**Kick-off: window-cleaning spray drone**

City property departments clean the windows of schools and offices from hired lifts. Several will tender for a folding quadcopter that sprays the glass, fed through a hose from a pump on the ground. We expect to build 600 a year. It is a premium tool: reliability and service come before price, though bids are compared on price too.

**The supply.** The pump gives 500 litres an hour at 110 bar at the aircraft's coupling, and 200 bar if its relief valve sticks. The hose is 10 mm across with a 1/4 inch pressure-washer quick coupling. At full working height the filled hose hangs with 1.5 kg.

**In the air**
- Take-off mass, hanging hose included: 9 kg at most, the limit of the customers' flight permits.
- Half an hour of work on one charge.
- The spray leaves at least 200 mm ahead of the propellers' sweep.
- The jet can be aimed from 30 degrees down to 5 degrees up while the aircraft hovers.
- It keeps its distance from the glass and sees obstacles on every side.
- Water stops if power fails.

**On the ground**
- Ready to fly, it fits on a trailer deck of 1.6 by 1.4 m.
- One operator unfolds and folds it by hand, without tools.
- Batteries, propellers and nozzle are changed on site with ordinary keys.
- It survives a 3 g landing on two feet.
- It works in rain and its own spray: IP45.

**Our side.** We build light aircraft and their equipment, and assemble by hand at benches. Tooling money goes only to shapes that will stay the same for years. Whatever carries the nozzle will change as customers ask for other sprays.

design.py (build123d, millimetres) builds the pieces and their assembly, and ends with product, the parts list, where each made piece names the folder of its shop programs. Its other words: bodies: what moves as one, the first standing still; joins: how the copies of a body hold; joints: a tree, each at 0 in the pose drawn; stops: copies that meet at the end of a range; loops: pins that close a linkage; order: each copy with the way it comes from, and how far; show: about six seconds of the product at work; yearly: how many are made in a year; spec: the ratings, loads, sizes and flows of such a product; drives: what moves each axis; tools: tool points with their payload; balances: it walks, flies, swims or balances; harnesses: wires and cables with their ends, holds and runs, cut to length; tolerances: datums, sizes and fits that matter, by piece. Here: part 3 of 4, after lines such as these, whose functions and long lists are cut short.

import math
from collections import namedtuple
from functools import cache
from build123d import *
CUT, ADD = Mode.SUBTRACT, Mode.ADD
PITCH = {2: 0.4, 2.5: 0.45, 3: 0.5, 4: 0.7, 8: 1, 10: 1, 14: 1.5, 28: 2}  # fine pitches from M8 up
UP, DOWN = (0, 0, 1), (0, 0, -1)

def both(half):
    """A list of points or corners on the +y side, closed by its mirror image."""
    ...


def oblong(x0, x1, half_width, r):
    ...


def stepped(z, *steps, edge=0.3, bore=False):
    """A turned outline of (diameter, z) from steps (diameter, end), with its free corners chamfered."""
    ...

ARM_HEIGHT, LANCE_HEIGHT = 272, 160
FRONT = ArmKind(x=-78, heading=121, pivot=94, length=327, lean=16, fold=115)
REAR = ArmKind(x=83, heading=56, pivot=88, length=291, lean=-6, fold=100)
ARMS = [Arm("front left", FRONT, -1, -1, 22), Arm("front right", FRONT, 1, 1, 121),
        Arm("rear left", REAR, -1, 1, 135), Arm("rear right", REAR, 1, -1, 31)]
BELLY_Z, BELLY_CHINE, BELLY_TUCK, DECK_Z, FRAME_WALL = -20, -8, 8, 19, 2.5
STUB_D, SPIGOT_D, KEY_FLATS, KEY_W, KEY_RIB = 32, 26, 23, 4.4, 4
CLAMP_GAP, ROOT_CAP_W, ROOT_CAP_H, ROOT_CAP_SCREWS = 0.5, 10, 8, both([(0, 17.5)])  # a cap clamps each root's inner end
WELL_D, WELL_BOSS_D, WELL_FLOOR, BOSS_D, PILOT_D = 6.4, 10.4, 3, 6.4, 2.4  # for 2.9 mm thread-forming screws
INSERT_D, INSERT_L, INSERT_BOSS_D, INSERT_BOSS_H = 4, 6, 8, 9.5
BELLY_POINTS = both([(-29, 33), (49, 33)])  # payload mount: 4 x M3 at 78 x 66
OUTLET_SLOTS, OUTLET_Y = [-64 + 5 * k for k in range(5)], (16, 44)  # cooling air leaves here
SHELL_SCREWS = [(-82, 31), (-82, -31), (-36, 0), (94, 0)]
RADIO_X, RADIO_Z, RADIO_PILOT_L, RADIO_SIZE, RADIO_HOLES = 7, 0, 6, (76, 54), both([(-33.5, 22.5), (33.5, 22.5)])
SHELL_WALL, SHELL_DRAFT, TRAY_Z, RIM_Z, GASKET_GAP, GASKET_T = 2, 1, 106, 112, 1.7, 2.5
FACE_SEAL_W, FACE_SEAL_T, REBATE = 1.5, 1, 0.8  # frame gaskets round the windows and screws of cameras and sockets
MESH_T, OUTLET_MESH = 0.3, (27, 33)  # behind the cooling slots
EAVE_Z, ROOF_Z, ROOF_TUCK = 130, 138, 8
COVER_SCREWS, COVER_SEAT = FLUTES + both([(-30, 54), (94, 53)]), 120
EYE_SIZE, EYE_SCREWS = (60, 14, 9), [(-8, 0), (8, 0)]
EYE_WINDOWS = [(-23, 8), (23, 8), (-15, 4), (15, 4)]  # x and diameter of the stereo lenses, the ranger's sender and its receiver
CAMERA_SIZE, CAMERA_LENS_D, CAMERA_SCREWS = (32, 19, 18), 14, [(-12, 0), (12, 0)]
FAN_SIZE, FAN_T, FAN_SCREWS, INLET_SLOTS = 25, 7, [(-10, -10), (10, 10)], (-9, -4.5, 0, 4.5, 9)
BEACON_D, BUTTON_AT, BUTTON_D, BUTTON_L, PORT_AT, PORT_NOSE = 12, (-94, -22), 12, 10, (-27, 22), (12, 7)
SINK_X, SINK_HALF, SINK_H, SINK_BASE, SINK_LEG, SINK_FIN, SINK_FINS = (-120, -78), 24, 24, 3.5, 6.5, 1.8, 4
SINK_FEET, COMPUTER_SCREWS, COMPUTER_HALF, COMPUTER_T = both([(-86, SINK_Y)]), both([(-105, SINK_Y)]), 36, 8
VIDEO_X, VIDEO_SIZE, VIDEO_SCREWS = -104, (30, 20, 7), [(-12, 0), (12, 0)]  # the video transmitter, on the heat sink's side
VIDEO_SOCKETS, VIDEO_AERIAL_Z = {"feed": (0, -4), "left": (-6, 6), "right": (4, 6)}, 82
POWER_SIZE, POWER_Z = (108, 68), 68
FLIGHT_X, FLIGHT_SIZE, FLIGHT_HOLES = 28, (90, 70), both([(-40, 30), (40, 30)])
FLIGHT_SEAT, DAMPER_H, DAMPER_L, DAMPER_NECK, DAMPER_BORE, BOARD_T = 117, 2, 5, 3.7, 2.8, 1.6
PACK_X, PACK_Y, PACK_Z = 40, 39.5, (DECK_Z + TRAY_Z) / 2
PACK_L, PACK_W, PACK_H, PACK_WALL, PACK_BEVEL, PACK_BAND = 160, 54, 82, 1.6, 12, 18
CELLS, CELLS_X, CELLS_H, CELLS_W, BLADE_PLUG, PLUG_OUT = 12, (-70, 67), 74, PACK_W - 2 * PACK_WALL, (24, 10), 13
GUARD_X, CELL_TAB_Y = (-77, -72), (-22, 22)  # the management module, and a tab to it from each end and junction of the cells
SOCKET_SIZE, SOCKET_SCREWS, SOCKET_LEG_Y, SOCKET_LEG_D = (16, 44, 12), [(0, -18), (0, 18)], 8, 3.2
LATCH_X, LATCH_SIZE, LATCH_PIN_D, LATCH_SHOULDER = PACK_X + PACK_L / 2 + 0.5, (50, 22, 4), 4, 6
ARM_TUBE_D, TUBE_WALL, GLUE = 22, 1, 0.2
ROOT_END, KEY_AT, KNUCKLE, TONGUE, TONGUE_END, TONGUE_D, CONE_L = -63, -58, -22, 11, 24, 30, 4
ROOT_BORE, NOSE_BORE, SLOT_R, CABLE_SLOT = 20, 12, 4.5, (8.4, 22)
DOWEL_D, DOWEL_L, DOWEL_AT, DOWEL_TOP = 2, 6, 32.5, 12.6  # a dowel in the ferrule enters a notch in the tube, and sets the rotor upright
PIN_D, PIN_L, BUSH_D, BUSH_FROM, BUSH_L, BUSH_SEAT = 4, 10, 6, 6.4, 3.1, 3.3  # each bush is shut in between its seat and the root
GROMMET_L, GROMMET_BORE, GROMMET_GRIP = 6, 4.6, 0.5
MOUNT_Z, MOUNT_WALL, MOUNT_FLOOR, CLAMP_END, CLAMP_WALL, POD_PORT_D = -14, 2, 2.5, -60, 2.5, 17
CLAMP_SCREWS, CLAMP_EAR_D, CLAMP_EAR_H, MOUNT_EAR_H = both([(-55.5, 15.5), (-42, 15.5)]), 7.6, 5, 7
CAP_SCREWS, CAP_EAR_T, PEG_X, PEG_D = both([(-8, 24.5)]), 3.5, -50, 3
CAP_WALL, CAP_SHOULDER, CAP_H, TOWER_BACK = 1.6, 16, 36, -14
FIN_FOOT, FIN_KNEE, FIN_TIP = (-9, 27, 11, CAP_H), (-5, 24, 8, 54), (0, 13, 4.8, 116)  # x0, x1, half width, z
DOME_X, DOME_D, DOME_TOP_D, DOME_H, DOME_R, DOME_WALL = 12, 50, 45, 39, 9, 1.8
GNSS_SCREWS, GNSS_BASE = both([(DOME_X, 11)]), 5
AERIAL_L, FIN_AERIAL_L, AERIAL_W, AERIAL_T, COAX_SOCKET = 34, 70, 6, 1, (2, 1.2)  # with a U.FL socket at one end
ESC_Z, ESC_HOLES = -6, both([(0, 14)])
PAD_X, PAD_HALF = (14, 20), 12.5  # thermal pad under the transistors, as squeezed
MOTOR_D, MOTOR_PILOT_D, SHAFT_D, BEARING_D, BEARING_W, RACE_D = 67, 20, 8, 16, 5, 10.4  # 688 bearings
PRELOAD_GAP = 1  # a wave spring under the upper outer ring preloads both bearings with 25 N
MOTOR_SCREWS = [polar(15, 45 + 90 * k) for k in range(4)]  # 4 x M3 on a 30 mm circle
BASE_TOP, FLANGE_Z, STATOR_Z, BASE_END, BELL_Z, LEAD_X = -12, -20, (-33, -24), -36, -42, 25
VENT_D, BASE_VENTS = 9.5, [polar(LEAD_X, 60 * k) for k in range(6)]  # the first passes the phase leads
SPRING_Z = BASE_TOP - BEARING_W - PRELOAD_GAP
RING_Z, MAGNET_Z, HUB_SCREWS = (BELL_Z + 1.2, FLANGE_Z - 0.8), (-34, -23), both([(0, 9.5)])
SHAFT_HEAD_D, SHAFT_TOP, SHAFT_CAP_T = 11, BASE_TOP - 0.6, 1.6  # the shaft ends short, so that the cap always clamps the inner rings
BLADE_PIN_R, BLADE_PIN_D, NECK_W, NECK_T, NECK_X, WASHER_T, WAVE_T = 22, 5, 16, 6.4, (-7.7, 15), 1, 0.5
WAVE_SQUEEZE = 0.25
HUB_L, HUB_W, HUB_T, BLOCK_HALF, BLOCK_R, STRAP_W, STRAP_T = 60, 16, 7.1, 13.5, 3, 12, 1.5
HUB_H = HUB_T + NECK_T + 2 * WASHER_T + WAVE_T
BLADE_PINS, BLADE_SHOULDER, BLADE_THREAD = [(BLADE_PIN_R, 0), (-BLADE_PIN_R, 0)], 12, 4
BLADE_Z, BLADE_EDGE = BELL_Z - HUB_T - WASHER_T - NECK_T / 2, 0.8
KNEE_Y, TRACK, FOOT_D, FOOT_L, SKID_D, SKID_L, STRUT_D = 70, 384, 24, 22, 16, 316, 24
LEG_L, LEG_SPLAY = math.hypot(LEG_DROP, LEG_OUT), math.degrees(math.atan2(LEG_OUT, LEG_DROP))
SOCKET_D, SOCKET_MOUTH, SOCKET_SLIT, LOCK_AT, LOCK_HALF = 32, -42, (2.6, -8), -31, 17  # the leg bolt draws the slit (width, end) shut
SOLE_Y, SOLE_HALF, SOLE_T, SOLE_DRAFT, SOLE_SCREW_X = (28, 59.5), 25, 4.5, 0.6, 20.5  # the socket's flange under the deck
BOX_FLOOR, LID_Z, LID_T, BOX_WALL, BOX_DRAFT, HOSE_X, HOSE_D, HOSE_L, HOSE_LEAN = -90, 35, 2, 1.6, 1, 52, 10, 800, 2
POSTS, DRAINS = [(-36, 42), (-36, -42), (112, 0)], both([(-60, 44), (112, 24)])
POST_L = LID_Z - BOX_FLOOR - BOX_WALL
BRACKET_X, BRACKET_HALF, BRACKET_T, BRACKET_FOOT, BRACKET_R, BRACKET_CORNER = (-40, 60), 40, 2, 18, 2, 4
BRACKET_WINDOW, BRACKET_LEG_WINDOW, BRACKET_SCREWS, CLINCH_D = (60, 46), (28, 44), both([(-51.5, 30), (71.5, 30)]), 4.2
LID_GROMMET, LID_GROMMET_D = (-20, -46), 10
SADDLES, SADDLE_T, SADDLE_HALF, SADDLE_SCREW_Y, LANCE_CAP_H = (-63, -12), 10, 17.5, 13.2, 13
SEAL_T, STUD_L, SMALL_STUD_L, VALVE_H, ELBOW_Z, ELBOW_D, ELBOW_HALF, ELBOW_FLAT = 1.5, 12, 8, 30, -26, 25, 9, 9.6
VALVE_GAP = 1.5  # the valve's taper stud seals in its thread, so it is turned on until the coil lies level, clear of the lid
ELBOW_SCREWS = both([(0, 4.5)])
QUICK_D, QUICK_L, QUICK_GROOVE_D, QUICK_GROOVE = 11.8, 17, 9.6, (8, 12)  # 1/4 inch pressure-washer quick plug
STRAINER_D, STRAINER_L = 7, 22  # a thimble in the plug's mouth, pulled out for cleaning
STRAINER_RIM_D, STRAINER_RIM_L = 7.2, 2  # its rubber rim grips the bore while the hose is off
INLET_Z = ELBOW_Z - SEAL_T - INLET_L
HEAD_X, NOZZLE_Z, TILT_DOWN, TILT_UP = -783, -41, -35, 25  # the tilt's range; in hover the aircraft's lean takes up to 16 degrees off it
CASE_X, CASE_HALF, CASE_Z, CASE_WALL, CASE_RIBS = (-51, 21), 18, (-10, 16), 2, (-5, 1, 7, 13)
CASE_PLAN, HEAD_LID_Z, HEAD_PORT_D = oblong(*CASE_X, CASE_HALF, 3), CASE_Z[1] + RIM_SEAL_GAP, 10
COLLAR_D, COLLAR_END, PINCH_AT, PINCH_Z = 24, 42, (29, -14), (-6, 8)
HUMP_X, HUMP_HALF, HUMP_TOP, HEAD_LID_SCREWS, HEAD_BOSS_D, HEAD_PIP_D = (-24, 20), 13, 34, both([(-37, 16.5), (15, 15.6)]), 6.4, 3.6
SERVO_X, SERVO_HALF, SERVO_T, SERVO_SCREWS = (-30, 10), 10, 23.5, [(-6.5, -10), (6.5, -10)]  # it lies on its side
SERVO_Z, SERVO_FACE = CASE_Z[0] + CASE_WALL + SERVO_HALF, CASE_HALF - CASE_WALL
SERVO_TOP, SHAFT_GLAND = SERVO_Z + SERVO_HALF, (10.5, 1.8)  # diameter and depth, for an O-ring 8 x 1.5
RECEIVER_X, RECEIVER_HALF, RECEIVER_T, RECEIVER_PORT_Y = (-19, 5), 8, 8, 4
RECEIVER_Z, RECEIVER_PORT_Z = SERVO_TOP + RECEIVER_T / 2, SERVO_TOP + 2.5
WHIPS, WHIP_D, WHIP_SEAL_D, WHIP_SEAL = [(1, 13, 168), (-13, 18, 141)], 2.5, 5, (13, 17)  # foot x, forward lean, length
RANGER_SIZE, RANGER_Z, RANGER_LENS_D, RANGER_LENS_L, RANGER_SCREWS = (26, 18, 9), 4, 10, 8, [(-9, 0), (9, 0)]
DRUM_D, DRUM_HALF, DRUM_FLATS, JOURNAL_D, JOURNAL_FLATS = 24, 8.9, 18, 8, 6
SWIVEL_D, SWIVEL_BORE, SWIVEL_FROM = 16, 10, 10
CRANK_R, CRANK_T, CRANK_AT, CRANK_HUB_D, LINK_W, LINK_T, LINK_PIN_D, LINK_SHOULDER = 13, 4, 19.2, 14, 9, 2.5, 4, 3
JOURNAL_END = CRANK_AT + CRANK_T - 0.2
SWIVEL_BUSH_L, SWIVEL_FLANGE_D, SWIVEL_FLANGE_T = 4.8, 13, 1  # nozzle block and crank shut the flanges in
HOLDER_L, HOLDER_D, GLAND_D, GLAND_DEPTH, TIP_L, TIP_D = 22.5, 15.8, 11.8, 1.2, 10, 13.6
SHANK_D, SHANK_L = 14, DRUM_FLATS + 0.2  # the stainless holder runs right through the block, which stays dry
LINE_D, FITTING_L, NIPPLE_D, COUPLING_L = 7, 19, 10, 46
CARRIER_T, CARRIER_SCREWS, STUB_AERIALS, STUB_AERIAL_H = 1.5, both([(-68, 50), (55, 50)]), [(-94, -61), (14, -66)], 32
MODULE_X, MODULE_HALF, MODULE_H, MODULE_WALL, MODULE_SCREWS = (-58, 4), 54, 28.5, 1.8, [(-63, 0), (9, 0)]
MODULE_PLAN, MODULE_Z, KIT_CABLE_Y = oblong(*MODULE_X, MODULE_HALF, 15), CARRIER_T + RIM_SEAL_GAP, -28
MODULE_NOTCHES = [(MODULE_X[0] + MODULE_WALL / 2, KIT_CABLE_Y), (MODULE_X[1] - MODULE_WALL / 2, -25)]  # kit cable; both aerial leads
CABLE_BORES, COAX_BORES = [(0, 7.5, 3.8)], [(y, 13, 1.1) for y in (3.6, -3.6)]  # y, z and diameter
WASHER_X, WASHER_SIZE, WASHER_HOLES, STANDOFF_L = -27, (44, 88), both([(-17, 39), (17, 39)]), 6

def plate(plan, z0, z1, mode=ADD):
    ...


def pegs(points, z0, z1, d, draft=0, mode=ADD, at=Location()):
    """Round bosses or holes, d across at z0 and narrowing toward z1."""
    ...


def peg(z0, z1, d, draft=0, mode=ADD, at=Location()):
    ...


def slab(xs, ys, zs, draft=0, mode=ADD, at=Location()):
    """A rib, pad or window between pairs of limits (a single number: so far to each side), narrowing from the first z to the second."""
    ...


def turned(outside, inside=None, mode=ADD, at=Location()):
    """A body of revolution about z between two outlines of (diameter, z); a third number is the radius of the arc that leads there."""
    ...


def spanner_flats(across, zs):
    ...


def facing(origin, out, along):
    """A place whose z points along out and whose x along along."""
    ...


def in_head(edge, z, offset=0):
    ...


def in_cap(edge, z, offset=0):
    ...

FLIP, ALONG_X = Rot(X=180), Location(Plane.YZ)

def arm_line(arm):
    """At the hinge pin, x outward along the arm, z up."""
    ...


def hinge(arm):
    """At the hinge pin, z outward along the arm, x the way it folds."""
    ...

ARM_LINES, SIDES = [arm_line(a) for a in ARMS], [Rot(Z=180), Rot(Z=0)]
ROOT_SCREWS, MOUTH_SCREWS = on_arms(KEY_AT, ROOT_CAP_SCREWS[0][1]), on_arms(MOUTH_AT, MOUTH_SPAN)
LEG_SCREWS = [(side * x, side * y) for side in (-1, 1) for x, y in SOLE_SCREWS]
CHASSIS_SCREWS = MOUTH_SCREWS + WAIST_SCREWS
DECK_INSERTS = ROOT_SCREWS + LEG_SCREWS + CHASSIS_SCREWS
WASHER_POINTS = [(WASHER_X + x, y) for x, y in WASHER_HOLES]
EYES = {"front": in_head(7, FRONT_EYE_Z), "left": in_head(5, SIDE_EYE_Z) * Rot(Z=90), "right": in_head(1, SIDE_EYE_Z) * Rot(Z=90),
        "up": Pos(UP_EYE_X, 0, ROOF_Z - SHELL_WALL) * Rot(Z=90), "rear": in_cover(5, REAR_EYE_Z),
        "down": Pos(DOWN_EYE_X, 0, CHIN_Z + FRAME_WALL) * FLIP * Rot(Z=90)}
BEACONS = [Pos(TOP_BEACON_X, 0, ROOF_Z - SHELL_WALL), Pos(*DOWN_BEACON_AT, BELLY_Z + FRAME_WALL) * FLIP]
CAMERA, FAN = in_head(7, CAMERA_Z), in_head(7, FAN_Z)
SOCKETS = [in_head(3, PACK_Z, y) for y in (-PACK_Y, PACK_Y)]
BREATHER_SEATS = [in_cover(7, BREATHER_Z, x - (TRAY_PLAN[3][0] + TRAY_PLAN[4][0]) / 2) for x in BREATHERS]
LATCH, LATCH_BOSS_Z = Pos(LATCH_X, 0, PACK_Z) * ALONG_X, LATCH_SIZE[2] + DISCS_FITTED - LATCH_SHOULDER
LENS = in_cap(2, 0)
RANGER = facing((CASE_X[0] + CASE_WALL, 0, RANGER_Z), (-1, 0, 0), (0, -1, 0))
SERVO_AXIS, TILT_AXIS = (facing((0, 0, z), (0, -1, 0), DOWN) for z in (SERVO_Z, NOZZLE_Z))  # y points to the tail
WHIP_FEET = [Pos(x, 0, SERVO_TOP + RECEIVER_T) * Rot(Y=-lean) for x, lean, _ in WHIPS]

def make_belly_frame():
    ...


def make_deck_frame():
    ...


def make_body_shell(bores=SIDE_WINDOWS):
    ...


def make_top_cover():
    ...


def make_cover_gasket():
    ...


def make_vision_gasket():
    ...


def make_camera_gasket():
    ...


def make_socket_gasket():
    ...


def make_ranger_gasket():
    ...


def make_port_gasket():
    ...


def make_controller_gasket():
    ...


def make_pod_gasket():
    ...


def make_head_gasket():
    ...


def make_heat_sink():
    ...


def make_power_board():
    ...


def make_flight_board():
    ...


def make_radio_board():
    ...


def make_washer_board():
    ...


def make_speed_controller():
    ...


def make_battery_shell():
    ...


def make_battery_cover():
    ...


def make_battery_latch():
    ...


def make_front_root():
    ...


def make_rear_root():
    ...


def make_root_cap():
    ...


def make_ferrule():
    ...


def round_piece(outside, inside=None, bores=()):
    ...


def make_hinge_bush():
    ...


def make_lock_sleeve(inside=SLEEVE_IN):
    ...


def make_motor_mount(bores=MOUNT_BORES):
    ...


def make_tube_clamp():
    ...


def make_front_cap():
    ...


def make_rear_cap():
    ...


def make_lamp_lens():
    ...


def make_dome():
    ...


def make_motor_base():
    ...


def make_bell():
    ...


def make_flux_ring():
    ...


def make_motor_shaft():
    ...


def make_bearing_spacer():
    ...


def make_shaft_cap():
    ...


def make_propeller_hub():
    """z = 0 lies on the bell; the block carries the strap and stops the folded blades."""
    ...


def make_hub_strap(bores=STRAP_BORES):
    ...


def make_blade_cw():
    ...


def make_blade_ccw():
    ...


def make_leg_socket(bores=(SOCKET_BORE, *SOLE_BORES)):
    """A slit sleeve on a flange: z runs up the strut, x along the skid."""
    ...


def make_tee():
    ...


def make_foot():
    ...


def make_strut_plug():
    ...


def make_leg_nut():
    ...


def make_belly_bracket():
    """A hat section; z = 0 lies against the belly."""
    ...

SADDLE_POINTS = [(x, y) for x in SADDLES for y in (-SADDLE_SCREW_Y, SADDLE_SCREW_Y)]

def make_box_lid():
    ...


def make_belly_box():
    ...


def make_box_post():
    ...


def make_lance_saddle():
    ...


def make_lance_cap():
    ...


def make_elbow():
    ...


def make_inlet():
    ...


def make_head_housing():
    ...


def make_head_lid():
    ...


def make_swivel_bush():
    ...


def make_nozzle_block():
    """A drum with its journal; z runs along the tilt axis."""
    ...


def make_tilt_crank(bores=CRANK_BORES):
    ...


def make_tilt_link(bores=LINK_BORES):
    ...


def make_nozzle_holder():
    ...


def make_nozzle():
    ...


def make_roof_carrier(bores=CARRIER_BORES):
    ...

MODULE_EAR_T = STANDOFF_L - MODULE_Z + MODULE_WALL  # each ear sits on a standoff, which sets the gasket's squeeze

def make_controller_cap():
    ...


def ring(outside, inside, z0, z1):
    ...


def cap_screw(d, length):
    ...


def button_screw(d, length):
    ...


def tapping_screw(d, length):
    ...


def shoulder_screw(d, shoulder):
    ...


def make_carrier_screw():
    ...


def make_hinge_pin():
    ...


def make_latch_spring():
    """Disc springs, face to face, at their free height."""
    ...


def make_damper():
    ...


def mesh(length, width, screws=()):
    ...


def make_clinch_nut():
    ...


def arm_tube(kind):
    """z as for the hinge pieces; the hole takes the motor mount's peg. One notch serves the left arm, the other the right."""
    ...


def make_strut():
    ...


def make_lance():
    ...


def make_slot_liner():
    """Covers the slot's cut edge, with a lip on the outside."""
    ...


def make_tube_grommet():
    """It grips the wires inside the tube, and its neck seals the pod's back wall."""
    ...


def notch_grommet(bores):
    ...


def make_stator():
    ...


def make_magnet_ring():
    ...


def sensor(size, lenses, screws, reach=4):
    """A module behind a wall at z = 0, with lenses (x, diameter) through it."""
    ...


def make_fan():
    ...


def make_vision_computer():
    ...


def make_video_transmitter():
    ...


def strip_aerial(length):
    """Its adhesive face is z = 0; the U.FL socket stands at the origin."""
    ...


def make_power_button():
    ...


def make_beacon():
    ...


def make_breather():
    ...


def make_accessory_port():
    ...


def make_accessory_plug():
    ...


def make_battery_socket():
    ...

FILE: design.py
def make_cell_stack():
    pitch = CELLS_W / CELLS
    with BuildPart() as cells:
        plate(oblong(*CELLS_X, CELLS_H / 2 - 1, 4), -CELLS_W / 2, CELLS_W / 2)
        slab((CELLS_X[0] + 4, CELLS_X[1] - 4), CELLS_H / 2, pitch / 2 - 0.1, at=[Pos(Z=(k + 0.5) * pitch - CELLS_W / 2) for k in range(CELLS)])
        slab((GUARD_X[1], CELLS_X[0]), 5, 0.5, at=[Pos(0, CELL_TAB_Y[k % 2], (k / CELLS - 0.5) * (CELLS_W - pitch)) for k in range(CELLS + 1)])
    return cells.part


def make_pack_electronics():
    """The shells' front wall stands between the module and the collar on its plug."""
    front = -PACK_L / 2
    with BuildPart() as unit:
        slab(GUARD_X, 32, CELLS_W / 2 - 1.5)
        slab((front - PLUG_OUT, GUARD_X[0]), BLADE_PLUG[0] / 2, BLADE_PLUG[1] / 2)
        slab((front - 1.2, front), BLADE_PLUG[0] / 2 + 1.5, BLADE_PLUG[1] / 2 + 1.5)
        chamfer(unit.edges().group_by(Axis.X)[0], 1)
    return unit.part


def make_gnss_aerial():
    seat = DOME_D - 2 * DOME_WALL - 0.2
    with BuildPart() as aerial:
        turned([(8, -3), (8, 0), (seat, 0), (seat - 0.6, GNSS_BASE), (34, GNSS_BASE), (34, 32)])
        pegs([(0, y) for _, y in GNSS_SCREWS], 0, 6, 2.5, mode=CUT)
    return aerial.part


def block(xs, ys, zs):
    with BuildPart() as piece:
        slab(xs, ys, zs)
    return piece.part


def wall_grommet(hole, wall, bore):
    return round_piece([(hole + 3, -1.5), (hole + 3, 0), (hole, 0), (hole, wall), (hole + 3, wall), (hole + 3, wall + 1.5)],
                       [(bore, -1.5), (bore, wall + 1.5)])


def make_valve():
    with BuildPart() as valve:
        plate(oblong(-12, 12, 12, 2), 0, VALVE_H)
        peg(12, 48, 27, at=Pos(Z=VALVE_H / 2) * ALONG_X)
        peg(-SMALL_STUD_L, 0, 10)
        peg(-SMALL_STUD_L, VALVE_H, 4, mode=CUT)
        peg(VALVE_H - SMALL_STUD_L - 2, VALVE_H, 10, mode=CUT)
    return valve.part


def hexagon(across, z0, z1):
    with BuildSketch(Plane.XY.offset(z0)) as nut:
        RegularPolygon(across / 2, 6, major_radius=False)
    extrude(nut.sketch, z1 - z0)


def make_line_fitting():
    """Its stud points to -z from the sealing face, its crimped ferrule to +z."""
    with BuildPart() as fitting:
        hexagon(13, 0, 5)
        peg(-SMALL_STUD_L, FITTING_L, NIPPLE_D)
        peg(-SMALL_STUD_L, FITTING_L, 3.5, mode=CUT)
    return fitting.part


def make_line_nipple():
    """Nowhere wider than its ferrule, so that the finished line threads through the lance."""
    with BuildPart() as nipple:
        add(ring(NIPPLE_D, 3.5, -SMALL_STUD_L, FITTING_L))
        spanner_flats(8, (1, 6))
    return nipple.part


def make_hose_coupling():
    """z runs from its mouth to the hose."""
    balls, bore = QUICK_L - 1 - QUICK_GROOVE[0], QUICK_D + 0.1
    with BuildPart() as coupling:
        turned(stepped(0, (23, 5), (21, 13), (23, 18)))
        hexagon(17, 18, 26)
        peg(26, COUPLING_L, 13)
        turned([(bore, 0), (bore, balls - 3), (QUICK_D - 1, balls - 1.5), (QUICK_D - 1, balls), (bore, balls), (bore, QUICK_L - 1),
                (5, QUICK_L - 1), (5, COUPLING_L)], mode=CUT)
    return coupling.part


def make_strainer():
    outside = stepped(0, (STRAINER_RIM_D, STRAINER_RIM_L), (STRAINER_D - 0.4, STRAINER_L), edge=0.1)
    return round_piece(outside, [(STRAINER_D - 2, 0), (4, STRAINER_L)])


def make_servo_case():
    with BuildPart() as case:
        slab(SERVO_HALF, SERVO_X, (SERVO_FACE - SERVO_T, SERVO_FACE))
        fillet(case.edges().filter_by(Axis.Z), 2)
        peg(SERVO_FACE - 6, SERVO_FACE, JOURNAL_D + 0.04, mode=CUT)
        pegs(SERVO_SCREWS, SERVO_FACE - 6, SERVO_FACE, 2.5, mode=CUT)
    return case.part


def make_servo_output():
    with BuildPart() as shaft:
        peg(SERVO_FACE - 5.9, JOURNAL_END, JOURNAL_D - 0.02)
        spanner_flats(JOURNAL_FLATS, (CRANK_AT, JOURNAL_END))
        peg(JOURNAL_END - 9, JOURNAL_END, 4, mode=CUT)
    return shaft.part


def make_receiver():
    with BuildPart() as unit:
        slab(RECEIVER_X, RECEIVER_HALF, (SERVO_TOP, SERVO_TOP + RECEIVER_T))
        for foot in WHIP_FEET:
            peg(-5, 2, WHIP_D, mode=CUT, at=foot)
        slab(2.5, 2.6, 1.5, mode=CUT, at=[Pos(RECEIVER_X[0], y, RECEIVER_PORT_Z) for y in (-RECEIVER_PORT_Y, RECEIVER_PORT_Y)])
        slab(1, 4, 2.3, mode=CUT, at=Pos(RECEIVER_X[1], 0, RECEIVER_Z))
    return unit.part


def whip(length):
    return round_piece(stepped(-5, (WHIP_D, length)))


def make_stub_aerial():
    top = STUB_AERIAL_H
    with BuildPart() as aerial:
        turned([(12, 0), (12, 9), (8, 11), (8, top - 14), (14, top - 13), (18, top - 11, 2), (18, top - 4), (10, top, 4)])
        peg(0, 8, 3, mode=CUT)
    return aerial.part


# ================================================================ Places in the product
BODY, KIT = Pos(Z=ARM_HEIGHT), Pos(Z=LANCE_HEIGHT)
ROOF, HEAD, WATER = BODY * Pos(Z=ROOF_Z), KIT * Pos(HEAD_X, 0), KIT * Pos(HOSE_X, 0)
HINGES = [BODY * hinge(a) for a in ARMS]
TUBES = [BODY * arm_line(a) * ALONG_X for a in ARMS]
PODS = [BODY * arm_line(a) * Pos(a.kind.length, 0) for a in ARMS]
ROTORS = [Pos(pod.position) * Rot(Z=a.blade_angle) for a, pod in zip(ARMS, PODS)]
BLADES = [rotor * Rot(Z=turn) * Pos(BLADE_PIN_R, 0, BLADE_Z) for rotor in ROTORS for turn in (0, 180)]
PIN_AXES = [at * Rot(X=turn) for at in HINGES for turn in (-90, 90)]
KNEES = [BODY * side * Pos(0, KNEE_Y) * Rot(X=LEG_SPLAY) for side in SIDES]
TEES = [knee * Pos(Z=-LEG_L) for knee in KNEES]
FEET = [tee * Rot(Y=turn) * Pos(Z=-SKID_L / 2 - 3) for tee in TEES for turn in (90, -90)]
PACKS = [BODY * Pos(PACK_X, y, PACK_Z) * Rot(X=90) for y in (-PACK_Y, PACK_Y)]
DOMES = [pod * Pos(DOME_X, 0, CAP_H) for pod in PODS[2:]]
FIN_LEAN = math.degrees(math.atan2(FIN_KNEE[2] - FIN_TIP[2], FIN_TIP[3] - FIN_KNEE[3]))
FIN_AERIAL = Pos(8, FIN_KNEE[2] - CAP_WALL, FIN_KNEE[3] - CAP_WALL) * Rot(X=FIN_LEAN - 90) * Rot(Z=-90) * Pos(AERIAL_L - FIN_AERIAL_L + 3, 0)
AERIALS = [pod * (FIN_AERIAL if a.kind is FRONT else in_cap(0, 15, -14)) for a, pod in zip(ARMS, PODS)]
POWER_BOARD = BODY * in_head(3, PACK_Z) * Pos(0, POWER_Z - PACK_Z, -SOCKET_SIZE[2]) * Rot(Y=180)
FLIGHT_BOARD = BODY * Pos(FLIGHT_X, 0, FLIGHT_SEAT + DAMPER_H)
RADIO_BOARD = BODY * Pos(RADIO_X, 0, RADIO_Z) * FLIP
WASHER_BOARD = ROOF * Pos(WASHER_X, 0, STANDOFF_L)
SINK = BODY * Pos(Z=DECK_Z + SHELL_WALL)
COMPUTER = SINK * Pos(Z=SINK_H)
VIDEO = SINK * facing((VIDEO_X, SINK_HALF, SINK_H / 2), (0, 1, 0), (-1, 0, 0))
VIDEO_AERIALS = {side: BODY * in_head(edge, VIDEO_AERIAL_Z - AERIAL_L / 2, ahead) * Rot(Z=90) for side, edge, ahead in (("left", 4, -10), ("right", 2, 10))}
JET = HEAD * facing((-DRUM_FLATS / 2, 0, NOZZLE_Z), (-1, 0, 0), UP)
LINE_PORT, CRANKS = JET * Pos(Z=-SHANK_L) * FLIP, [HEAD * axis * Pos(Z=CRANK_AT) for axis in (SERVO_AXIS, TILT_AXIS)]
VALVE = WATER * facing((-ELBOW_FLAT - VALVE_GAP, 0, 0), (-1, 0, 0), (0, -1, 0))
COUPLING = WATER * Pos(Z=INLET_Z + QUICK_L - 1) * FLIP
NOTCHES = [ROOF * Pos(x, y, MODULE_Z) for x, y in MODULE_NOTCHES]


def each(places, *shifts):
    """Every shift at every place."""
    return [place * shift for place in (places if isinstance(places, list) else [places]) for shift in shifts]


def spots(points, z, turn=Location()):
    return [Pos(x, y, z) * turn for x, y in points]


def copies(piece, places):
    return [place * piece for place in places]


# Each screw: its standard, size and length, and the places of its copies (z points out of the work)
SCREWS = {
    "Chassis screw": ("ISO7380", 3, 8, each(BODY, *spots(CHASSIS_SCREWS, -WELL_FLOOR, FLIP))),
    "Root screw": ("ISO7380", 3, 14, each(BODY, *spots(ROOT_SCREWS, -CLAMP_GAP - ROOT_CAP_H, FLIP))),
    "Leg screw": ("ISO4762", 3, 10, each(BODY, *spots(LEG_SCREWS, -SOLE_T, FLIP))),
    "Shell screw": ("TAPPING", 2.9, 9.5, each(BODY, *spots(SHELL_SCREWS, DECK_Z - FRAME_WALL, FLIP))),
    "Cover screw": ("TAPPING", 2.9, 9.5, each(BODY, *spots(COVER_SCREWS, COVER_SEAT + SHELL_WALL))),
    "Sink screw": ("ISO7380", 3, 10, each(BODY, *spots(SINK_FEET, DECK_Z - FRAME_WALL, FLIP))),
    "Computer screw": ("ISO7380", 3, 16, each(COMPUTER, *spots(COMPUTER_SCREWS, COMPUTER_T))),
    "Video screw": ("ISO7380", 2.5, 12, each(VIDEO, *spots(VIDEO_SCREWS, VIDEO_SIZE[2]))),
    "Flight screw": ("TAPPING", 2.2, 13, each(FLIGHT_BOARD, *spots(FLIGHT_HOLES, DAMPER_L - DAMPER_H))),
    "Radio screw": ("TAPPING", 2.2, 6.5, each(RADIO_BOARD, *spots(RADIO_HOLES, BOARD_T))),
    "Vision screw": ("ISO4762", 2, 6, [BODY * eye * at for side, eye in EYES.items()
                                       for at in spots(EYE_SCREWS, FRAME_WALL if side == "down" else SHELL_WALL)]),
    "Camera screw": ("ISO4762", 2, 6, each(BODY * CAMERA, *spots(CAMERA_SCREWS, SHELL_WALL))),
    "Fan screw": ("ISO4762", 2, 8, each(BODY * FAN, *spots(FAN_SCREWS, SHELL_WALL))),
    "Socket screw": ("ISO7380", 3, 8, each(each(BODY, *SOCKETS), *spots(SOCKET_SCREWS, SHELL_WALL))),
    "Clamp screw": ("ISO4762", 3, 12, each(PODS, *spots(CLAMP_SCREWS, CLAMP_GAP + CLAMP_EAR_H))),
    "Motor screw": ("ISO7380", 3, 8, each(PODS, *spots(MOTOR_SCREWS, MOUNT_Z + MOUNT_FLOOR))),
    "Controller screw": ("ISO7380", 2.5, 8, each(PODS, *spots(ESC_HOLES, ESC_Z + BOARD_T))),
    "Cap screw": ("ISO4762", 2.5, 8, each(PODS, *spots(CAP_SCREWS, CAP_EAR_T))),
    "GNSS screw": ("ISO7380", 2.5, 6, each(PODS[2:], *spots(GNSS_SCREWS, CAP_H - CAP_WALL, FLIP))),
    "Shaft screw": ("ISO7380", 4, 8, each(ROTORS, Pos(Z=BASE_TOP + SHAFT_CAP_T))),
    "Hub screw": ("ISO4762", 3, 20, each(ROTORS, *spots(HUB_SCREWS, BELL_Z - HUB_H, FLIP))),
    "Leg bolt": ("ISO4762", 4, 45, [knee * Pos(side * LOCK_HALF, 0, LOCK_AT) * Rot(Y=side * 90) for knee, side in zip(KNEES, (1, -1))]),
    "Bracket screw": ("ISO4762", 3, 8, each(BODY, *spots(BELLY_POINTS, BELLY_Z - BRACKET_T, FLIP))),
    "Lid screw": ("ISO4762", 3, 6, each(KIT, *spots(BRACKET_SCREWS, LID_Z, FLIP))),
    "Saddle screw": ("ISO7380", 3, 8, each(KIT, *spots(SADDLE_POINTS + POSTS, LID_Z + LID_T))),
    "Lance screw": ("ISO4762", 3, 20, each(KIT, *spots(SADDLE_POINTS, -LANCE_CAP_H, FLIP))),
    "Elbow screw": ("ISO7380", 4, 10, each(WATER, *spots(ELBOW_SCREWS, LID_Z + LID_T))),
    "Box screw": ("ISO7380", 3, 8, each(KIT, *spots(POSTS, BOX_FLOOR, FLIP))),
    "Pinch screw": ("TAPPING", 2.9, 13, [HEAD * Pos(*PINCH_AT, PINCH_Z[0]) * FLIP]),
    "Servo screw": ("ISO7380", 2.5, 6, each(HEAD * SERVO_AXIS, *spots(SERVO_SCREWS, CASE_HALF))),
    "Crank screw": ("ISO7380", 4, 8, each(CRANKS, Pos(Z=CRANK_T))),
    "Ranger screw": ("ISO4762", 2, 6, each(HEAD * RANGER, *spots(RANGER_SCREWS, CASE_WALL))),
    "Head screw": ("TAPPING", 2.2, 9.5, each(HEAD, *spots(HEAD_LID_SCREWS, HEAD_LID_Z + CASE_WALL))),
    "Stub screw": ("ISO7380", 3, 8, each(ROOF, *spots(STUB_AERIALS, 0, FLIP))),
    "Standoff screw": ("ISO7380", 3, 6, each(WASHER_BOARD, *spots(WASHER_HOLES, BOARD_T))),
    "Module screw": ("ISO7380", 3, 6, each(ROOF, *spots(MODULE_SCREWS, MODULE_Z + MODULE_EAR_T))),
}
INSERTS = each(BODY, *spots(BELLY_POINTS, BELLY_Z, FLIP), *spots(CARRIER_SCREWS, ROOF_Z), LATCH * Pos(Z=LATCH_BOSS_Z),
               *spots(DECK_INSERTS, 0, FLIP))
OUTLETS = each(BODY, *spots(both([(OUTLET_SLOTS[2], sum(OUTLET_Y) / 2)]), BELLY_Z + FRAME_WALL))


def screws(name):
    standard, d, length, places = SCREWS[name]
    return copies({"TAPPING": tapping_screw, "ISO7380": button_screw, "ISO4762": cap_screw}[standard](d, length), places)


if __name__ == "__main__":
    assembly = Compound(children=[
        BODY * make_deck_frame(),  # Deck frame-1
        BODY * make_belly_frame(),  # Belly frame-1
        BODY * make_body_shell(),  # Body shell-1
        BODY * make_top_cover(),  # Top cover-1
        BODY * Pos(Z=RIM_Z + GASKET_GAP - GASKET_T) * make_cover_gasket(),  # Cover gasket-1
        *copies(ring(INSERT_D, 3, -INSERT_L, 0), INSERTS),  # Insert
        *copies(make_breather(), each(BODY, *BREATHER_SEATS)),  # Breather
        SINK * make_heat_sink(),  # Heat sink-1
        COMPUTER * make_vision_computer(),  # Vision computer-1
        VIDEO * make_video_transmitter(),  # Video transmitter-1
        BODY * FAN * Pos(Z=-MESH_T) * make_fan(),  # Fan-1
        BODY * FAN * Pos(Z=-MESH_T) * mesh(FAN_SIZE, FAN_SIZE, FAN_SCREWS),  # Inlet mesh-1
        *copies(mesh(*OUTLET_MESH), OUTLETS),  # Outlet mesh
        BODY * CAMERA * sensor(CAMERA_SIZE, [(0, CAMERA_LENS_D)], CAMERA_SCREWS),  # Pilot camera-1
        BODY * CAMERA * Pos(Z=-REBATE) * make_camera_gasket(),  # Camera gasket-1
        *copies(sensor(EYE_SIZE, EYE_WINDOWS, EYE_SCREWS), each(BODY, *EYES.values())),  # Vision module
        *copies(make_vision_gasket(), [BODY * eye * Pos(Z=-REBATE) for eye in EYES.values()]),  # Vision gasket
        *copies(make_beacon(), each(BODY, *BEACONS)),  # Beacon
        ROOF * Pos(*BUTTON_AT) * make_power_button(),  # Power button-1
        ROOF * Pos(*PORT_AT, -SHELL_WALL) * make_accessory_port(),  # Accessory port-1
        POWER_BOARD * make_power_board(),  # Power board-1
        *copies(make_battery_socket(), each(BODY, *SOCKETS)),  # Battery socket
        *copies(make_socket_gasket(), [BODY * socket * Pos(Z=-REBATE) for socket in SOCKETS]),  # Socket gasket
        FLIGHT_BOARD * make_flight_board(),  # Flight board-1
        *copies(make_damper(), each(FLIGHT_BOARD, *spots(FLIGHT_HOLES, 0))),  # Damper
        *copies(ring(DAMPER_BORE, 2.3, 0, DAMPER_L), each(FLIGHT_BOARD, *spots(FLIGHT_HOLES, -DAMPER_H))),  # Damper sleeve
        RADIO_BOARD * make_radio_board(),  # Radio board-1
        *copies(make_battery_shell(), PACKS),  # Battery shell
        *copies(make_battery_cover(), each(PACKS, FLIP)),  # Battery cover
        *copies(make_cell_stack(), PACKS),  # Cell stack
        *copies(make_pack_electronics(), PACKS),  # Pack electronics
        BODY * LATCH * make_battery_latch(),  # Battery latch-1
        BODY * LATCH * Pos(Z=LATCH_SIZE[2]) * make_latch_spring(),  # Latch spring-1
        BODY * LATCH * Pos(Z=LATCH_BOSS_Z + LATCH_SHOULDER) * shoulder_screw(LATCH_PIN_D, LATCH_SHOULDER),  # Latch screw-1
        *copies(make_front_root(), HINGES[:2]),  # Front root
        *copies(make_rear_root(), HINGES[2:]),  # Rear root
        *copies(make_root_cap(), [BODY * line * Pos(KEY_AT, 0) * FLIP for line in ARM_LINES]),  # Root cap
        *copies(make_hinge_pin(), each(PIN_AXES, Pos(Z=STUB_D / 2 - PIN_L))),  # Hinge pin
        *copies(make_hinge_bush(), each(PIN_AXES, Pos(Z=BUSH_FROM))),  # Hinge bush
        *copies(make_ferrule(), HINGES),  # Ferrule
        *copies(round_piece(stepped(0, (DOWEL_D, DOWEL_L), edge=0.2)), each(HINGES, Pos(-DOWEL_TOP, 0, DOWEL_AT) * ALONG_X)),  # Tube dowel
        *copies(make_lock_sleeve(), HINGES),  # Lock sleeve
        *copies(arm_tube(FRONT), TUBES[:2]),  # Front tube
        *copies(arm_tube(REAR), TUBES[2:]),  # Rear tube
        *copies(ring(ROOT_BORE + GROMMET_GRIP, GROMMET_BORE, 0, GROMMET_L), each(HINGES, Pos(Z=ROOT_END + 2))),  # Root grommet
        *copies(make_tube_grommet(), each(PODS, ALONG_X)),  # Tube grommet
        *copies(make_motor_mount(), PODS),  # Motor mount
        *copies(make_tube_clamp(), PODS),  # Tube clamp
        *copies(make_speed_controller(), each(PODS, Pos(Z=ESC_Z))),  # Speed controller
        *copies(block(PAD_X, PAD_HALF, (MOUNT_Z + MOUNT_FLOOR, ESC_Z)), PODS),  # Thermal pad
        *copies(ring(VENT_D + GROMMET_GRIP, GROMMET_BORE, FLANGE_Z, MOUNT_Z + MOUNT_FLOOR), each(PODS, Pos(LEAD_X, 0))),  # Lead bush
        *copies(make_pod_gasket(), PODS),  # Pod gasket
        *copies(make_front_cap(), PODS[:2]),  # Front cap
        *copies(make_rear_cap(), PODS[2:]),  # Rear cap
        *copies(make_lamp_lens(), each(PODS, LENS)),  # Lamp lens
        *copies(strip_aerial(FIN_AERIAL_L), AERIALS[:2]),  # Fin aerial
        *copies(strip_aerial(AERIAL_L), [*AERIALS[2:], *VIDEO_AERIALS.values()]),  # Radio aerial
        *copies(make_gnss_aerial(), DOMES),  # GNSS aerial
        *copies(make_dome(), DOMES),  # Dome
        *copies(make_motor_base(), PODS),  # Motor base
        *copies(make_stator(), PODS),  # Stator
        *copies(ring(BEARING_D, 11, 0, BEARING_W), each(PODS, Pos(Z=BASE_TOP - BEARING_W), Pos(Z=BASE_END))),  # Bearing outer ring
        *copies(ring(10.6, SHAFT_D, 0, BEARING_W), each(PODS, Pos(Z=BASE_TOP - BEARING_W), Pos(Z=BASE_END))),  # Bearing inner ring
        *copies(ring(BEARING_D - 0.2, 13, -WAVE_SQUEEZE, PRELOAD_GAP), each(PODS, Pos(Z=SPRING_Z))),  # Bearing spring
        *copies(make_bell(), ROTORS),  # Bell
        *copies(make_flux_ring(), ROTORS),  # Flux ring

        *copies(make_magnet_ring(), ROTORS),  # Magnet ring
        *copies(make_motor_shaft(), ROTORS),  # Motor shaft
        *copies(make_bearing_spacer(), ROTORS),  # Bearing spacer
        *copies(make_shaft_cap(), each(ROTORS, Pos(Z=BASE_TOP))),  # Shaft cap
        *copies(make_propeller_hub(), each(ROTORS, Pos(Z=BELL_Z) * FLIP)),  # Propeller hub
        *copies(make_hub_strap(), each(ROTORS, Pos(Z=BELL_Z - HUB_H) * FLIP)),  # Hub strap
        *copies(make_blade_cw(), [at for k, at in enumerate(BLADES) if ARMS[k // 2].spin < 0]),  # Blade CW
        *copies(make_blade_ccw(), [at for k, at in enumerate(BLADES) if ARMS[k // 2].spin > 0]),  # Blade CCW
        *copies(ring(10, 5.3, 0, WASHER_T), each(BLADES, Pos(Z=NECK_T / 2), Pos(Z=-NECK_T / 2 - WASHER_T))),  # Blade washer
        *copies(ring(10, 5.3, -WAVE_SQUEEZE, WAVE_T), each(BLADES, Pos(Z=-NECK_T / 2 - WASHER_T - WAVE_T))),  # Wave washer
        *copies(shoulder_screw(BLADE_PIN_D, BLADE_SHOULDER), each(ROTORS, *spots(BLADE_PINS, BELL_Z - HUB_H - STRAP_T, FLIP))),  # Blade screw
        *copies(make_leg_socket(), KNEES),  # Leg socket
        *copies(make_strut(), KNEES),  # Strut
        *copies(make_strut_plug(), each(KNEES, Pos(Z=LOCK_AT))),  # Strut plug
        *copies(make_leg_nut(), each(SCREWS["Leg bolt"][3], Pos(Z=-2 * LOCK_HALF) * FLIP)),  # Leg nut
        *copies(make_tee(), TEES),  # Tee
        *copies(ring(SKID_D, SKID_D - 2 * TUBE_WALL, -SKID_L / 2, SKID_L / 2), each(TEES, ALONG_X)),  # Skid
        *copies(make_foot(), FEET),  # Foot
        BODY * Pos(Z=BELLY_Z) * make_belly_bracket(),  # Belly bracket-1
        *copies(make_clinch_nut(), each(KIT, *spots(BRACKET_SCREWS, LID_Z + LID_T + BRACKET_T))),  # Clinch nut
        KIT * Pos(Z=LID_Z) * make_box_lid(),  # Box lid-1
        KIT * Pos(*LID_GROMMET, LID_Z) * wall_grommet(LID_GROMMET_D, LID_T, 4),  # Lid grommet-1
        KIT * make_belly_box(),  # Belly box-1
        *copies(make_box_post(), each(KIT, *spots(POSTS, LID_Z - POST_L))),  # Box post
        *copies(make_lance_saddle(), [KIT * Pos(x - SADDLE_T / 2, 0) * ALONG_X for x in SADDLES]),  # Lance saddle
        *copies(make_lance_cap(), [KIT * Pos(x - SADDLE_T / 2, 0) * FLIP * ALONG_X for x in SADDLES]),  # Lance cap
        KIT * make_lance(),  # Lance-1
        KIT * make_slot_liner(),  # Slot liner-1
        WATER * make_elbow(),  # Elbow-1
        VALVE * make_valve(),  # Valve-1
        WATER * Pos(Z=INLET_Z) * make_inlet(),  # Inlet-1
        WATER * Pos(Z=INLET_Z) * make_strainer(),  # Strainer-1
        COUPLING * make_hose_coupling(),  # Hose coupling-1
        WATER * Pos(Z=ELBOW_Z) * ring(21, 14, -SEAL_T, 0),  # Large seal-1
        LINE_PORT * ring(16, 10, 0, SEAL_T),  # Small seal-1
        VALVE * Pos(Z=VALVE_H) * make_line_nipple(),  # Line nipple-1
        LINE_PORT * Pos(Z=SEAL_T) * make_line_fitting(),  # Line fitting-1
        HEAD * make_head_housing(),  # Head housing-1
        HEAD * make_head_lid(),  # Head lid-1
        HEAD * Pos(Z=CASE_Z[1]) * make_head_gasket(),  # Head gasket-1
        HEAD * Pos(CASE_X[1] - CASE_WALL, 0) * ALONG_X * wall_grommet(HEAD_PORT_D, CASE_WALL, 2.5),  # Head grommet-1
        HEAD * SERVO_AXIS * make_servo_case(),  # Servo case-1
        HEAD * SERVO_AXIS * make_servo_output(),  # Servo output-1
        HEAD * SERVO_AXIS * Pos(Z=SERVO_FACE + SHAFT_GLAND[1] / 2) * Torus(4.75, 0.75),  # Servo seal-1
        HEAD * make_receiver(),  # Receiver-1
        HEAD * RANGER * sensor(RANGER_SIZE, [(0, RANGER_LENS_D)], RANGER_SCREWS, RANGER_LENS_L),  # Wall ranger-1
        HEAD * RANGER * Pos(Z=-REBATE) * make_ranger_gasket(),  # Ranger gasket-1
        HEAD * WHIP_FEET[0] * whip(WHIPS[0][2]),  # Long whip-1
        HEAD * WHIP_FEET[1] * whip(WHIPS[1][2]),  # Short whip-1
        *copies(ring(WHIP_SEAL_D + 0.3, WHIP_D - 0.2, *WHIP_SEAL), each(HEAD, *WHIP_FEET)),  # Whip seal
        *copies(make_swivel_bush(), each(HEAD * TILT_AXIS, Pos(Z=SWIVEL_FROM - SWIVEL_FLANGE_T), Pos(Z=CASE_HALF + SWIVEL_FLANGE_T) * FLIP)),  # Swivel bush
        *copies(make_tilt_crank(), CRANKS),  # Tilt crank
        CRANKS[0] * Pos(0, CRANK_R, CRANK_T + (LINK_SHOULDER - LINK_T) / 2) * make_tilt_link(),  # Tilt link-1
        *copies(shoulder_screw(LINK_PIN_D, LINK_SHOULDER), each(CRANKS, Pos(0, CRANK_R, CRANK_T + LINK_SHOULDER))),  # Link screw
        HEAD * TILT_AXIS * make_nozzle_block(),  # Nozzle block-1
        JET * make_nozzle_holder(),  # Nozzle holder-1
        JET * Pos(Z=HOLDER_L - GLAND_DEPTH / 2) * Torus(4.75, 0.75),  # Nozzle seal-1
        JET * Pos(Z=HOLDER_L) * make_nozzle(),  # Nozzle-1
        ROOF * make_roof_carrier(),  # Roof carrier-1
        *copies(ring(CLINCH_D, 3, 0, STANDOFF_L), each(ROOF, *spots(WASHER_POINTS + MODULE_SCREWS, 0))),  # Standoff
        WASHER_BOARD * make_washer_board(),  # Washer board-1
        ROOF * Pos(*PORT_AT) * make_accessory_plug(),  # Accessory plug-1
        ROOF * Pos(*PORT_AT, GASKET_GAP - GASKET_T) * make_port_gasket(),  # Port gasket-1
        ROOF * Pos(Z=MODULE_Z) * make_controller_cap(),  # Controller cap-1
        ROOF * Pos(Z=CARRIER_T) * make_controller_gasket(),  # Controller gasket-1
        NOTCHES[0] * notch_grommet(CABLE_BORES),  # Cable grommet-1
        NOTCHES[1] * notch_grommet(COAX_BORES),  # Coax grommet-1
        *copies(make_stub_aerial(), each(ROOF, *spots(STUB_AERIALS, CARRIER_T))),  # Stub aerial
        *screws("Chassis screw"),  # Chassis screw
        *screws("Root screw"),  # Root screw
        *screws("Leg screw"),  # Leg screw
        *screws("Shell screw"),  # Shell screw
        *screws("Cover screw"),  # Cover screw
        *screws("Sink screw"),  # Sink screw
        *screws("Computer screw"),  # Computer screw
        *screws("Video screw"),  # Video screw
        *screws("Flight screw"),  # Flight screw
        *screws("Radio screw"),  # Radio screw
        *screws("Vision screw"),  # Vision screw
        *screws("Camera screw"),  # Camera screw
        *screws("Fan screw"),  # Fan screw
        *screws("Socket screw"),  # Socket screw
        *screws("Clamp screw"),  # Clamp screw
        *screws("Motor screw"),  # Motor screw
        *screws("Controller screw"),  # Controller screw
        *screws("Cap screw"),  # Cap screw
        *screws("GNSS screw"),  # GNSS screw
        *screws("Shaft screw"),  # Shaft screw
        *screws("Hub screw"),  # Hub screw
        *screws("Leg bolt"),  # Leg bolt
        *screws("Bracket screw"),  # Bracket screw
        *screws("Lid screw"),  # Lid screw
        *screws("Saddle screw"),  # Saddle screw
        *screws("Lance screw"),  # Lance screw
        *screws("Elbow screw"),  # Elbow screw
        *screws("Box screw"),  # Box screw
        *screws("Pinch screw"),  # Pinch screw
        *screws("Servo screw"),  # Servo screw
        *screws("Crank screw"),  # Crank screw
        *screws("Ranger screw"),  # Ranger screw
        *screws("Head screw"),  # Head screw
        *copies(make_carrier_screw(), each(ROOF, *spots(CARRIER_SCREWS, CARRIER_T))),  # Carrier screw
        *screws("Stub screw"),  # Stub screw
        *screws("Standoff screw"),  # Standoff screw
        *screws("Module screw"),  # Module screw
    ])


# ================================================================ The product
def named(piece, count, group=0):
    """The names of a run of copies; group picks the run."""
    return [f"{piece}-{group * count + k + 1}" for k in range(count)]


def every(screw_name):
    return named(screw_name, len(SCREWS[screw_name][3]))


def locked(screw_names, host):
    return [[name, host, "glue"] for name in screw_names]  # medium threadlocker, which a key undoes


def put(names, source, travel=40):
    return {"put": [names] if isinstance(names, str) else names, "from": list(source), "travel": travel}


def start(name, first, *steps):
    return {"group": name, "steps": [{"put": [first]}, *steps]}


GREY, DARK, ANODISED, CARBON, STEEL = "#55575b plastic", "#2b2c30 plastic", "#202226 anodised", "#18191c plastic", "stainless steel"
NYLON, ALLOY, WET = "PA6-GF30", "aluminium 6061-T6", "stainless steel 316"
MADE = {
    "Deck frame": (NYLON, GREY), "Belly frame": (NYLON, GREY), "Body shell": ("PC-ABS V0", "#55575b paint"),
    "Top cover": ("PC-ABS V0", "#55575b paint"), "Heat sink": ("aluminium 6063-T6", "aluminium"),
    **{f"{name} gasket": ("foam", "black rubber") for name in ("Cover", "Pod", "Head", "Controller", "Port")},  # closed-cell EPDM
    **{f"{name} gasket": ("rubber EPDM", "black rubber") for name in ("Vision", "Camera", "Socket", "Ranger")},
    **{f"Battery {half}": ("PC-ABS V0", "#45464c paint") for half in ("shell", "cover")}, "Battery latch": (NYLON, DARK),
    "Power board": ("FR4", "green plastic"), "Flight board": ("FR4", "green plastic"), "Radio board": ("FR4", "green plastic"),
    "Washer board": ("FR4", "green plastic"), "Speed controller": ("FR4", "green plastic"),
    "Front root": (ALLOY, ANODISED), "Rear root": (ALLOY, ANODISED), "Ferrule": (ALLOY, ANODISED),
    "Hinge bush": ("acetal (POM)", "white plastic"), "Lock sleeve": (NYLON, GREY), "Root cap": ("aluminium A380", "aluminium"),
    "Motor mount": ("aluminium A380", "#3a3c40 paint"), "Tube clamp": ("aluminium A380", "#3a3c40 paint"),
    "Front cap": ("ASA", GREY), "Rear cap": ("ASA", GREY), "Dome": ("ASA", GREY), "Lamp lens": ("PC", "#d8505a plastic"),
    "Motor base": (ALLOY, ANODISED), "Bell": (ALLOY, ANODISED), "Flux ring": ("mild steel S235", "#3a3c40 paint"),
    "Motor shaft": ("stainless steel 420", STEEL), "Shaft cap": ("stainless steel 303", STEEL), "Bearing spacer": (ALLOY, "aluminium"),
    "Propeller hub": (ALLOY, ANODISED), "Hub strap": (ALLOY, ANODISED), "Blade CW": (NYLON, DARK), "Blade CCW": (NYLON, DARK),
    "Leg socket": (NYLON, GREY), "Strut plug": (ALLOY, "aluminium"),
    "Tee": (NYLON, DARK), "Foot": ("rubber EPDM", "black rubber"), "Leg nut": (ALLOY, "#55575b anodised"),
    "Belly bracket": ("aluminium 5052-H32", ANODISED), "Box lid": ("aluminium 7075-T6", ANODISED), "Belly box": ("ASA", "#0e0f12 plastic"),
    "Box post": (ALLOY, "aluminium"), "Lance saddle": (ALLOY, ANODISED), "Lance cap": (ALLOY, ANODISED),
    "Elbow": (WET, STEEL), "Inlet": (WET, STEEL), "Head housing": ("PA12", "#1d2230 plastic"), "Head lid": ("PA12", "#1d2230 plastic"),
    "Swivel bush": ("acetal (POM)", "black plastic"), "Tilt crank": (ALLOY, ANODISED), "Tilt link": ("acetal (POM)", "black plastic"),
    "Nozzle block": (ALLOY, ANODISED), "Nozzle holder": (WET, STEEL), "Nozzle": (WET, STEEL),
    "Roof carrier": (ALLOY, ANODISED), "Controller cap": ("ASA", GREY),
}


def tapped(points, d, depth, z=0):
    return [{"male": False, "d": d, "pitch": PITCH[d], "from": [x, y, z], "to": [x, y, z + depth]} for x, y in points]


def stud(d, z0, z1):
    return [{"male": True, "d": d, "pitch": PITCH[d], "from": [0, 0, z0], "to": [0, 0, z1]}]


def unit(name, grams, finish=DARK, material=None, threads=None):
    more = {"material": material, "threads": threads}
    return {"bought": name, "grams": grams, "finish": finish, **{k: v for k, v in more.items() if v}}


MOTOR = "frameless brushless outrunner motor 6009, 24 slots, 28 poles, 110 rpm/V, 48 V 750 W"
SERVO = "sealed low-profile servo 7.4 V 2.5 N m, 250:1 spur gears, potentiometer"
SPRING_STEEL = "stainless spring steel 301"
BOUGHT = {
    **{name: {"bought": f"{standard} {'' if standard == 'TAPPING' else 'M'}{d}x{length}", "finish": STEEL}
       for name, (standard, d, length, _) in SCREWS.items()},
    "Insert": {"bought": "INSERT M3x6"}, "Clinch nut": {"bought": "CLINCH M3", "finish": STEEL},
    "Standoff": {"bought": "STANDOFF M3x6", "finish": STEEL}, "Tube dowel": {"bought": f"ISO2338 {DOWEL_D}x{DOWEL_L}", "finish": STEEL},
    "Leg bolt": unit("socket cap screw M4 x 45 with nylon locking patch", 5, STEEL, "stainless steel 304", stud(4, -25, -45)),
    "Hinge pin": unit("half-length grooved pin 4 x 10, DIN 1474", 1, STEEL, "stainless steel 303"),
    "Link screw": unit("shoulder screw 4 x 3, M3", 1.1, STEEL, "stainless steel 304", stud(3, -LINK_SHOULDER, -LINK_SHOULDER - LINK_PIN_D)),
    "Carrier screw": unit("knurled thumb screw M3 x 7", 3.5, "blackened steel", "stainless steel 303", stud(3, 0, -7)),
    "Blade washer": {"bought": "NYLON M5"},
    "Wave washer": {**unit("single-wave spring washer 5.3 x 10 x 0.25, 0.85 high, 57 N/mm", 0.1, STEEL, SPRING_STEEL), "flexible": True},
    "Bearing spring": {**unit("wave spring washer 13 x 15.8 x 0.25, 1.4 high, 60 N/mm", 0.1, STEEL, SPRING_STEEL), "flexible": True},
    "Latch spring": {**unit("three disc spring washers 8 x 4.2 x 0.3 in series, DIN 2093", 0.3, STEEL, SPRING_STEEL), "flexible": True},
    **{f"Bearing {race} ring": {"bought": "BEARING 688", "finish": STEEL} for race in ("outer", "inner")},  # with two seals
    **{f"{name} seal": {"bought": "ORING 8x1.5", "material": "rubber EPDM"} for name in ("Nozzle", "Servo")},
    "Blade screw": unit("hardened shoulder screw 5 x 12, M4", 3.8, STEEL, "stainless steel 420",
                        stud(BLADE_THREAD, -BLADE_SHOULDER, -BLADE_SHOULDER - BLADE_PIN_D)),
    "Latch screw": unit("shoulder screw 4 x 6, M3", 1.4, STEEL, "stainless steel 304", stud(3, -LATCH_SHOULDER, -LATCH_SHOULDER - LATCH_PIN_D)),
    # The tubes' maker also drills and slots them
    "Front tube": unit("roll-wrapped carbon fibre tube 22 x 1, 260 long", 27, CARBON, "carbon fibre"),
    "Rear tube": unit("roll-wrapped carbon fibre tube 22 x 1, 224 long", 23, CARBON, "carbon fibre"),
    "Strut": unit("roll-wrapped carbon fibre tube 24 x 1, 267 long", 30, "#2b2c30 plastic", "carbon fibre"),
    "Skid": unit("roll-wrapped carbon fibre tube 16 x 1, 316 long", 23, "#2b2c30 plastic", "carbon fibre"),
    "Lance": unit("roll-wrapped carbon fibre tube 18 x 1, 755 long", 62, CARBON, "carbon fibre"),
    "Stator": unit(MOTOR, 135, "copper", "electrical steel M270-35A"),
    "Magnet ring": unit(MOTOR, 27, "nickel", "NdFeB"),
    "Root grommet": unit("split cable grommet for a 20 mm bore", 2, "black rubber", "rubber EPDM"),
    "Tube grommet": unit("split stepped cable grommet for 20 and 17 mm bores", 3.5, "black rubber", "rubber EPDM"),
    "Lead bush": unit("rubber sleeve bush 10 x 4.6 x 8.5", 0.6, "black rubber", "rubber EPDM"),
    "Whip seal": unit("rubber sleeve bush 5.3 x 2.3 x 4", 0.1, "black rubber", "rubber EPDM"),
    "Head grommet": unit("split sealing grommet for a 10 mm hole and three wires", 0.7, "black rubber", "rubber EPDM"),
    "Cable grommet": unit("split slide-in grommet for a 4 mm cable", 0.5, "black rubber", "rubber EPDM"),
    "Coax grommet": unit("split slide-in grommet for two 1.13 mm leads", 0.5, "black rubber", "rubber EPDM"),
    "Slot liner": unit("rubber edging strip for a 1 mm wall, 230 long", 0.7, "black rubber", "rubber EPDM"),
    "Lid grommet": unit("split cable grommet for a 10 mm hole", 0.6, "black rubber", "rubber EPDM"),
    "Damper": unit("silicone damper grommet 6 x 5", 0.1, "blue plastic", "silicone"),
    "Damper sleeve": unit("spacer sleeve 2.8 x 2.3 x 5", 0.1, STEEL, "stainless steel 304"),
    "Inlet mesh": unit("adhesive water-repellent fan filter mesh 25 x 25", 0.2, "black plastic"),
    "Outlet mesh": unit("adhesive vent mesh 27 x 33", 0.2, "black plastic"),
    "Thermal pad": unit("thermal gap pad 6 W/mK", 1.5, "#8fa6c8 plastic", "silicone"),
    "Breather": unit("membrane breather plug 6 mm", 0.2, "black plastic"),
    "Radio aerial": unit("adhesive dipole antenna 2.4 and 5.8 GHz with U.FL socket", 1, "black plastic"),
    "Fin aerial": unit("adhesive dipole antenna 2.4 GHz with U.FL socket, 70 long", 1.5, "black plastic"),
    "Video transmitter": unit("cased digital video transmitter 5.8 GHz, 1080p, 5 V 4 W", 12, "aluminium", ALLOY),
    "Power button": unit("sealed push button 12 mm with leads, IP67, 24 V 50 mA", 3, "black plastic"),
    "GNSS aerial": unit("active helical GNSS antenna L1 L2 with sealing base and U.FL socket, 3.3 V", 22, "black plastic",
                        threads=tapped([(0, y) for _, y in GNSS_SCREWS], 2.5, 6)),
    "Stub aerial": unit("mushroom antenna 2.4 GHz with coax lead", 6, "black plastic", threads=tapped([(0, 0)], 3, 8)),
    "Long whip": unit("plug-in whip antenna 173 long", 2, "black plastic"), "Short whip": unit("plug-in whip antenna 146 long", 2, "black plastic"),
    "Vision module": unit("stereo camera module with infrared ranger, 5 V 0.8 W", 14, "black plastic", threads=tapped(EYE_SCREWS, 2, -5.5)),
    "Pilot camera": unit("camera module 1080p, 5 V 1 W", 16, "black plastic", threads=tapped(CAMERA_SCREWS, 2, -5.5)),
    "Wall ranger": unit("sealed radar range sensor 60 GHz, 7.4 V 0.5 W", 9, "black plastic", threads=tapped(RANGER_SCREWS, 2, -5.5)),
    "Vision computer": unit("cased vision computer module, 12 V 8 W", 48, "aluminium", ALLOY),
    "Fan": unit("fan 25 x 7, 5 V 0.6 W, IP55", 5, "black plastic", threads=tapped(FAN_SCREWS, 2, -FAN_T)),
    "Beacon": unit("LED strobe beacon 5 V 1 W", 4, "clear"),
    "Accessory port": unit("sealed payload socket in a USB-C shell, with leads for power, detect and data, 24 V 4 A", 4, "black plastic"),
    "Accessory plug": unit("sealed upright payload plug in a USB-C shell, 8 board pins, 24 V 4 A", 1.5, STEEL),
    "Battery socket": unit("blade battery socket 60 V 40 A with four signal contacts", 14, "black plastic", threads=tapped(SOCKET_SCREWS, 3, -8)),
    "Cell stack": unit("12 lithium polymer pouch cells in series, with 13 tabs, 45.6 V 5.9 Ah", 1205, "aluminium"),
    "Pack electronics": unit("12S battery protection module with balancer, gauge, fuse, thermistor, pre-charging two-way output switch, "
                             "wake input and blade plug, 40 A", 55, "black plastic"),
    "Valve": unit("solenoid water valve 24 V 10 W, normally closed, 200 bar, M10x1 port and taper stud (DIN 3852 C)", 210, STEEL, WET,
                  stud(10, 0, -SMALL_STUD_L) + tapped([(0, 0)], 10, -SMALL_STUD_L - 2, VALVE_H)),
    "Strainer": unit("push-in thimble strainer 7 x 22 with EPDM rim, 60 mesh", 1, STEEL, WET),
    "Hose coupling": unit("1/4 inch ball-lock quick coupling, crimped to the DN5 hose, 250 bar", 52, "blackened steel", WET),
    "Line nipple": unit("crimped hose nipple DN4, 250 bar, M10x1 taper", 13, "blackened steel", WET, stud(10, 0, -SMALL_STUD_L)),
    "Line fitting": unit("swivel hose fitting DN4, 250 bar, M10x1", 15, "blackened steel", WET, stud(10, 0, -SMALL_STUD_L)),
    "Large seal": unit("bonded seal washer M14", 1.5, STEEL, WET), "Small seal": unit("bonded seal washer M10", 1, STEEL, WET),
    "Servo case": unit(SERVO, 46, "black plastic", threads=tapped(SERVO_SCREWS, 2.5, -6, SERVO_FACE)),
    "Servo output": unit(SERVO, 3, STEEL, threads=tapped([(0, 0)], 4, -9, JOURNAL_END)),
    "Receiver": unit("potted radio control receiver 2.4 GHz with a one-wire serial bus, 7.4 V", 6, "black plastic"),
}

XP, XM, YP, YM = (1, 0, 0), (-1, 0, 0), (0, 1, 0), (0, -1, 0)
ARM_AERIALS = named("Fin aerial", 2) + named("Radio aerial", 2)
bodies, joins, joints, stops, drives, groups, arm_steps, propeller_steps = {"frame": []}, [], [], [], [], [], [], []
BLADES_PARKED = 80  # both blades swung to one side before an arm folds
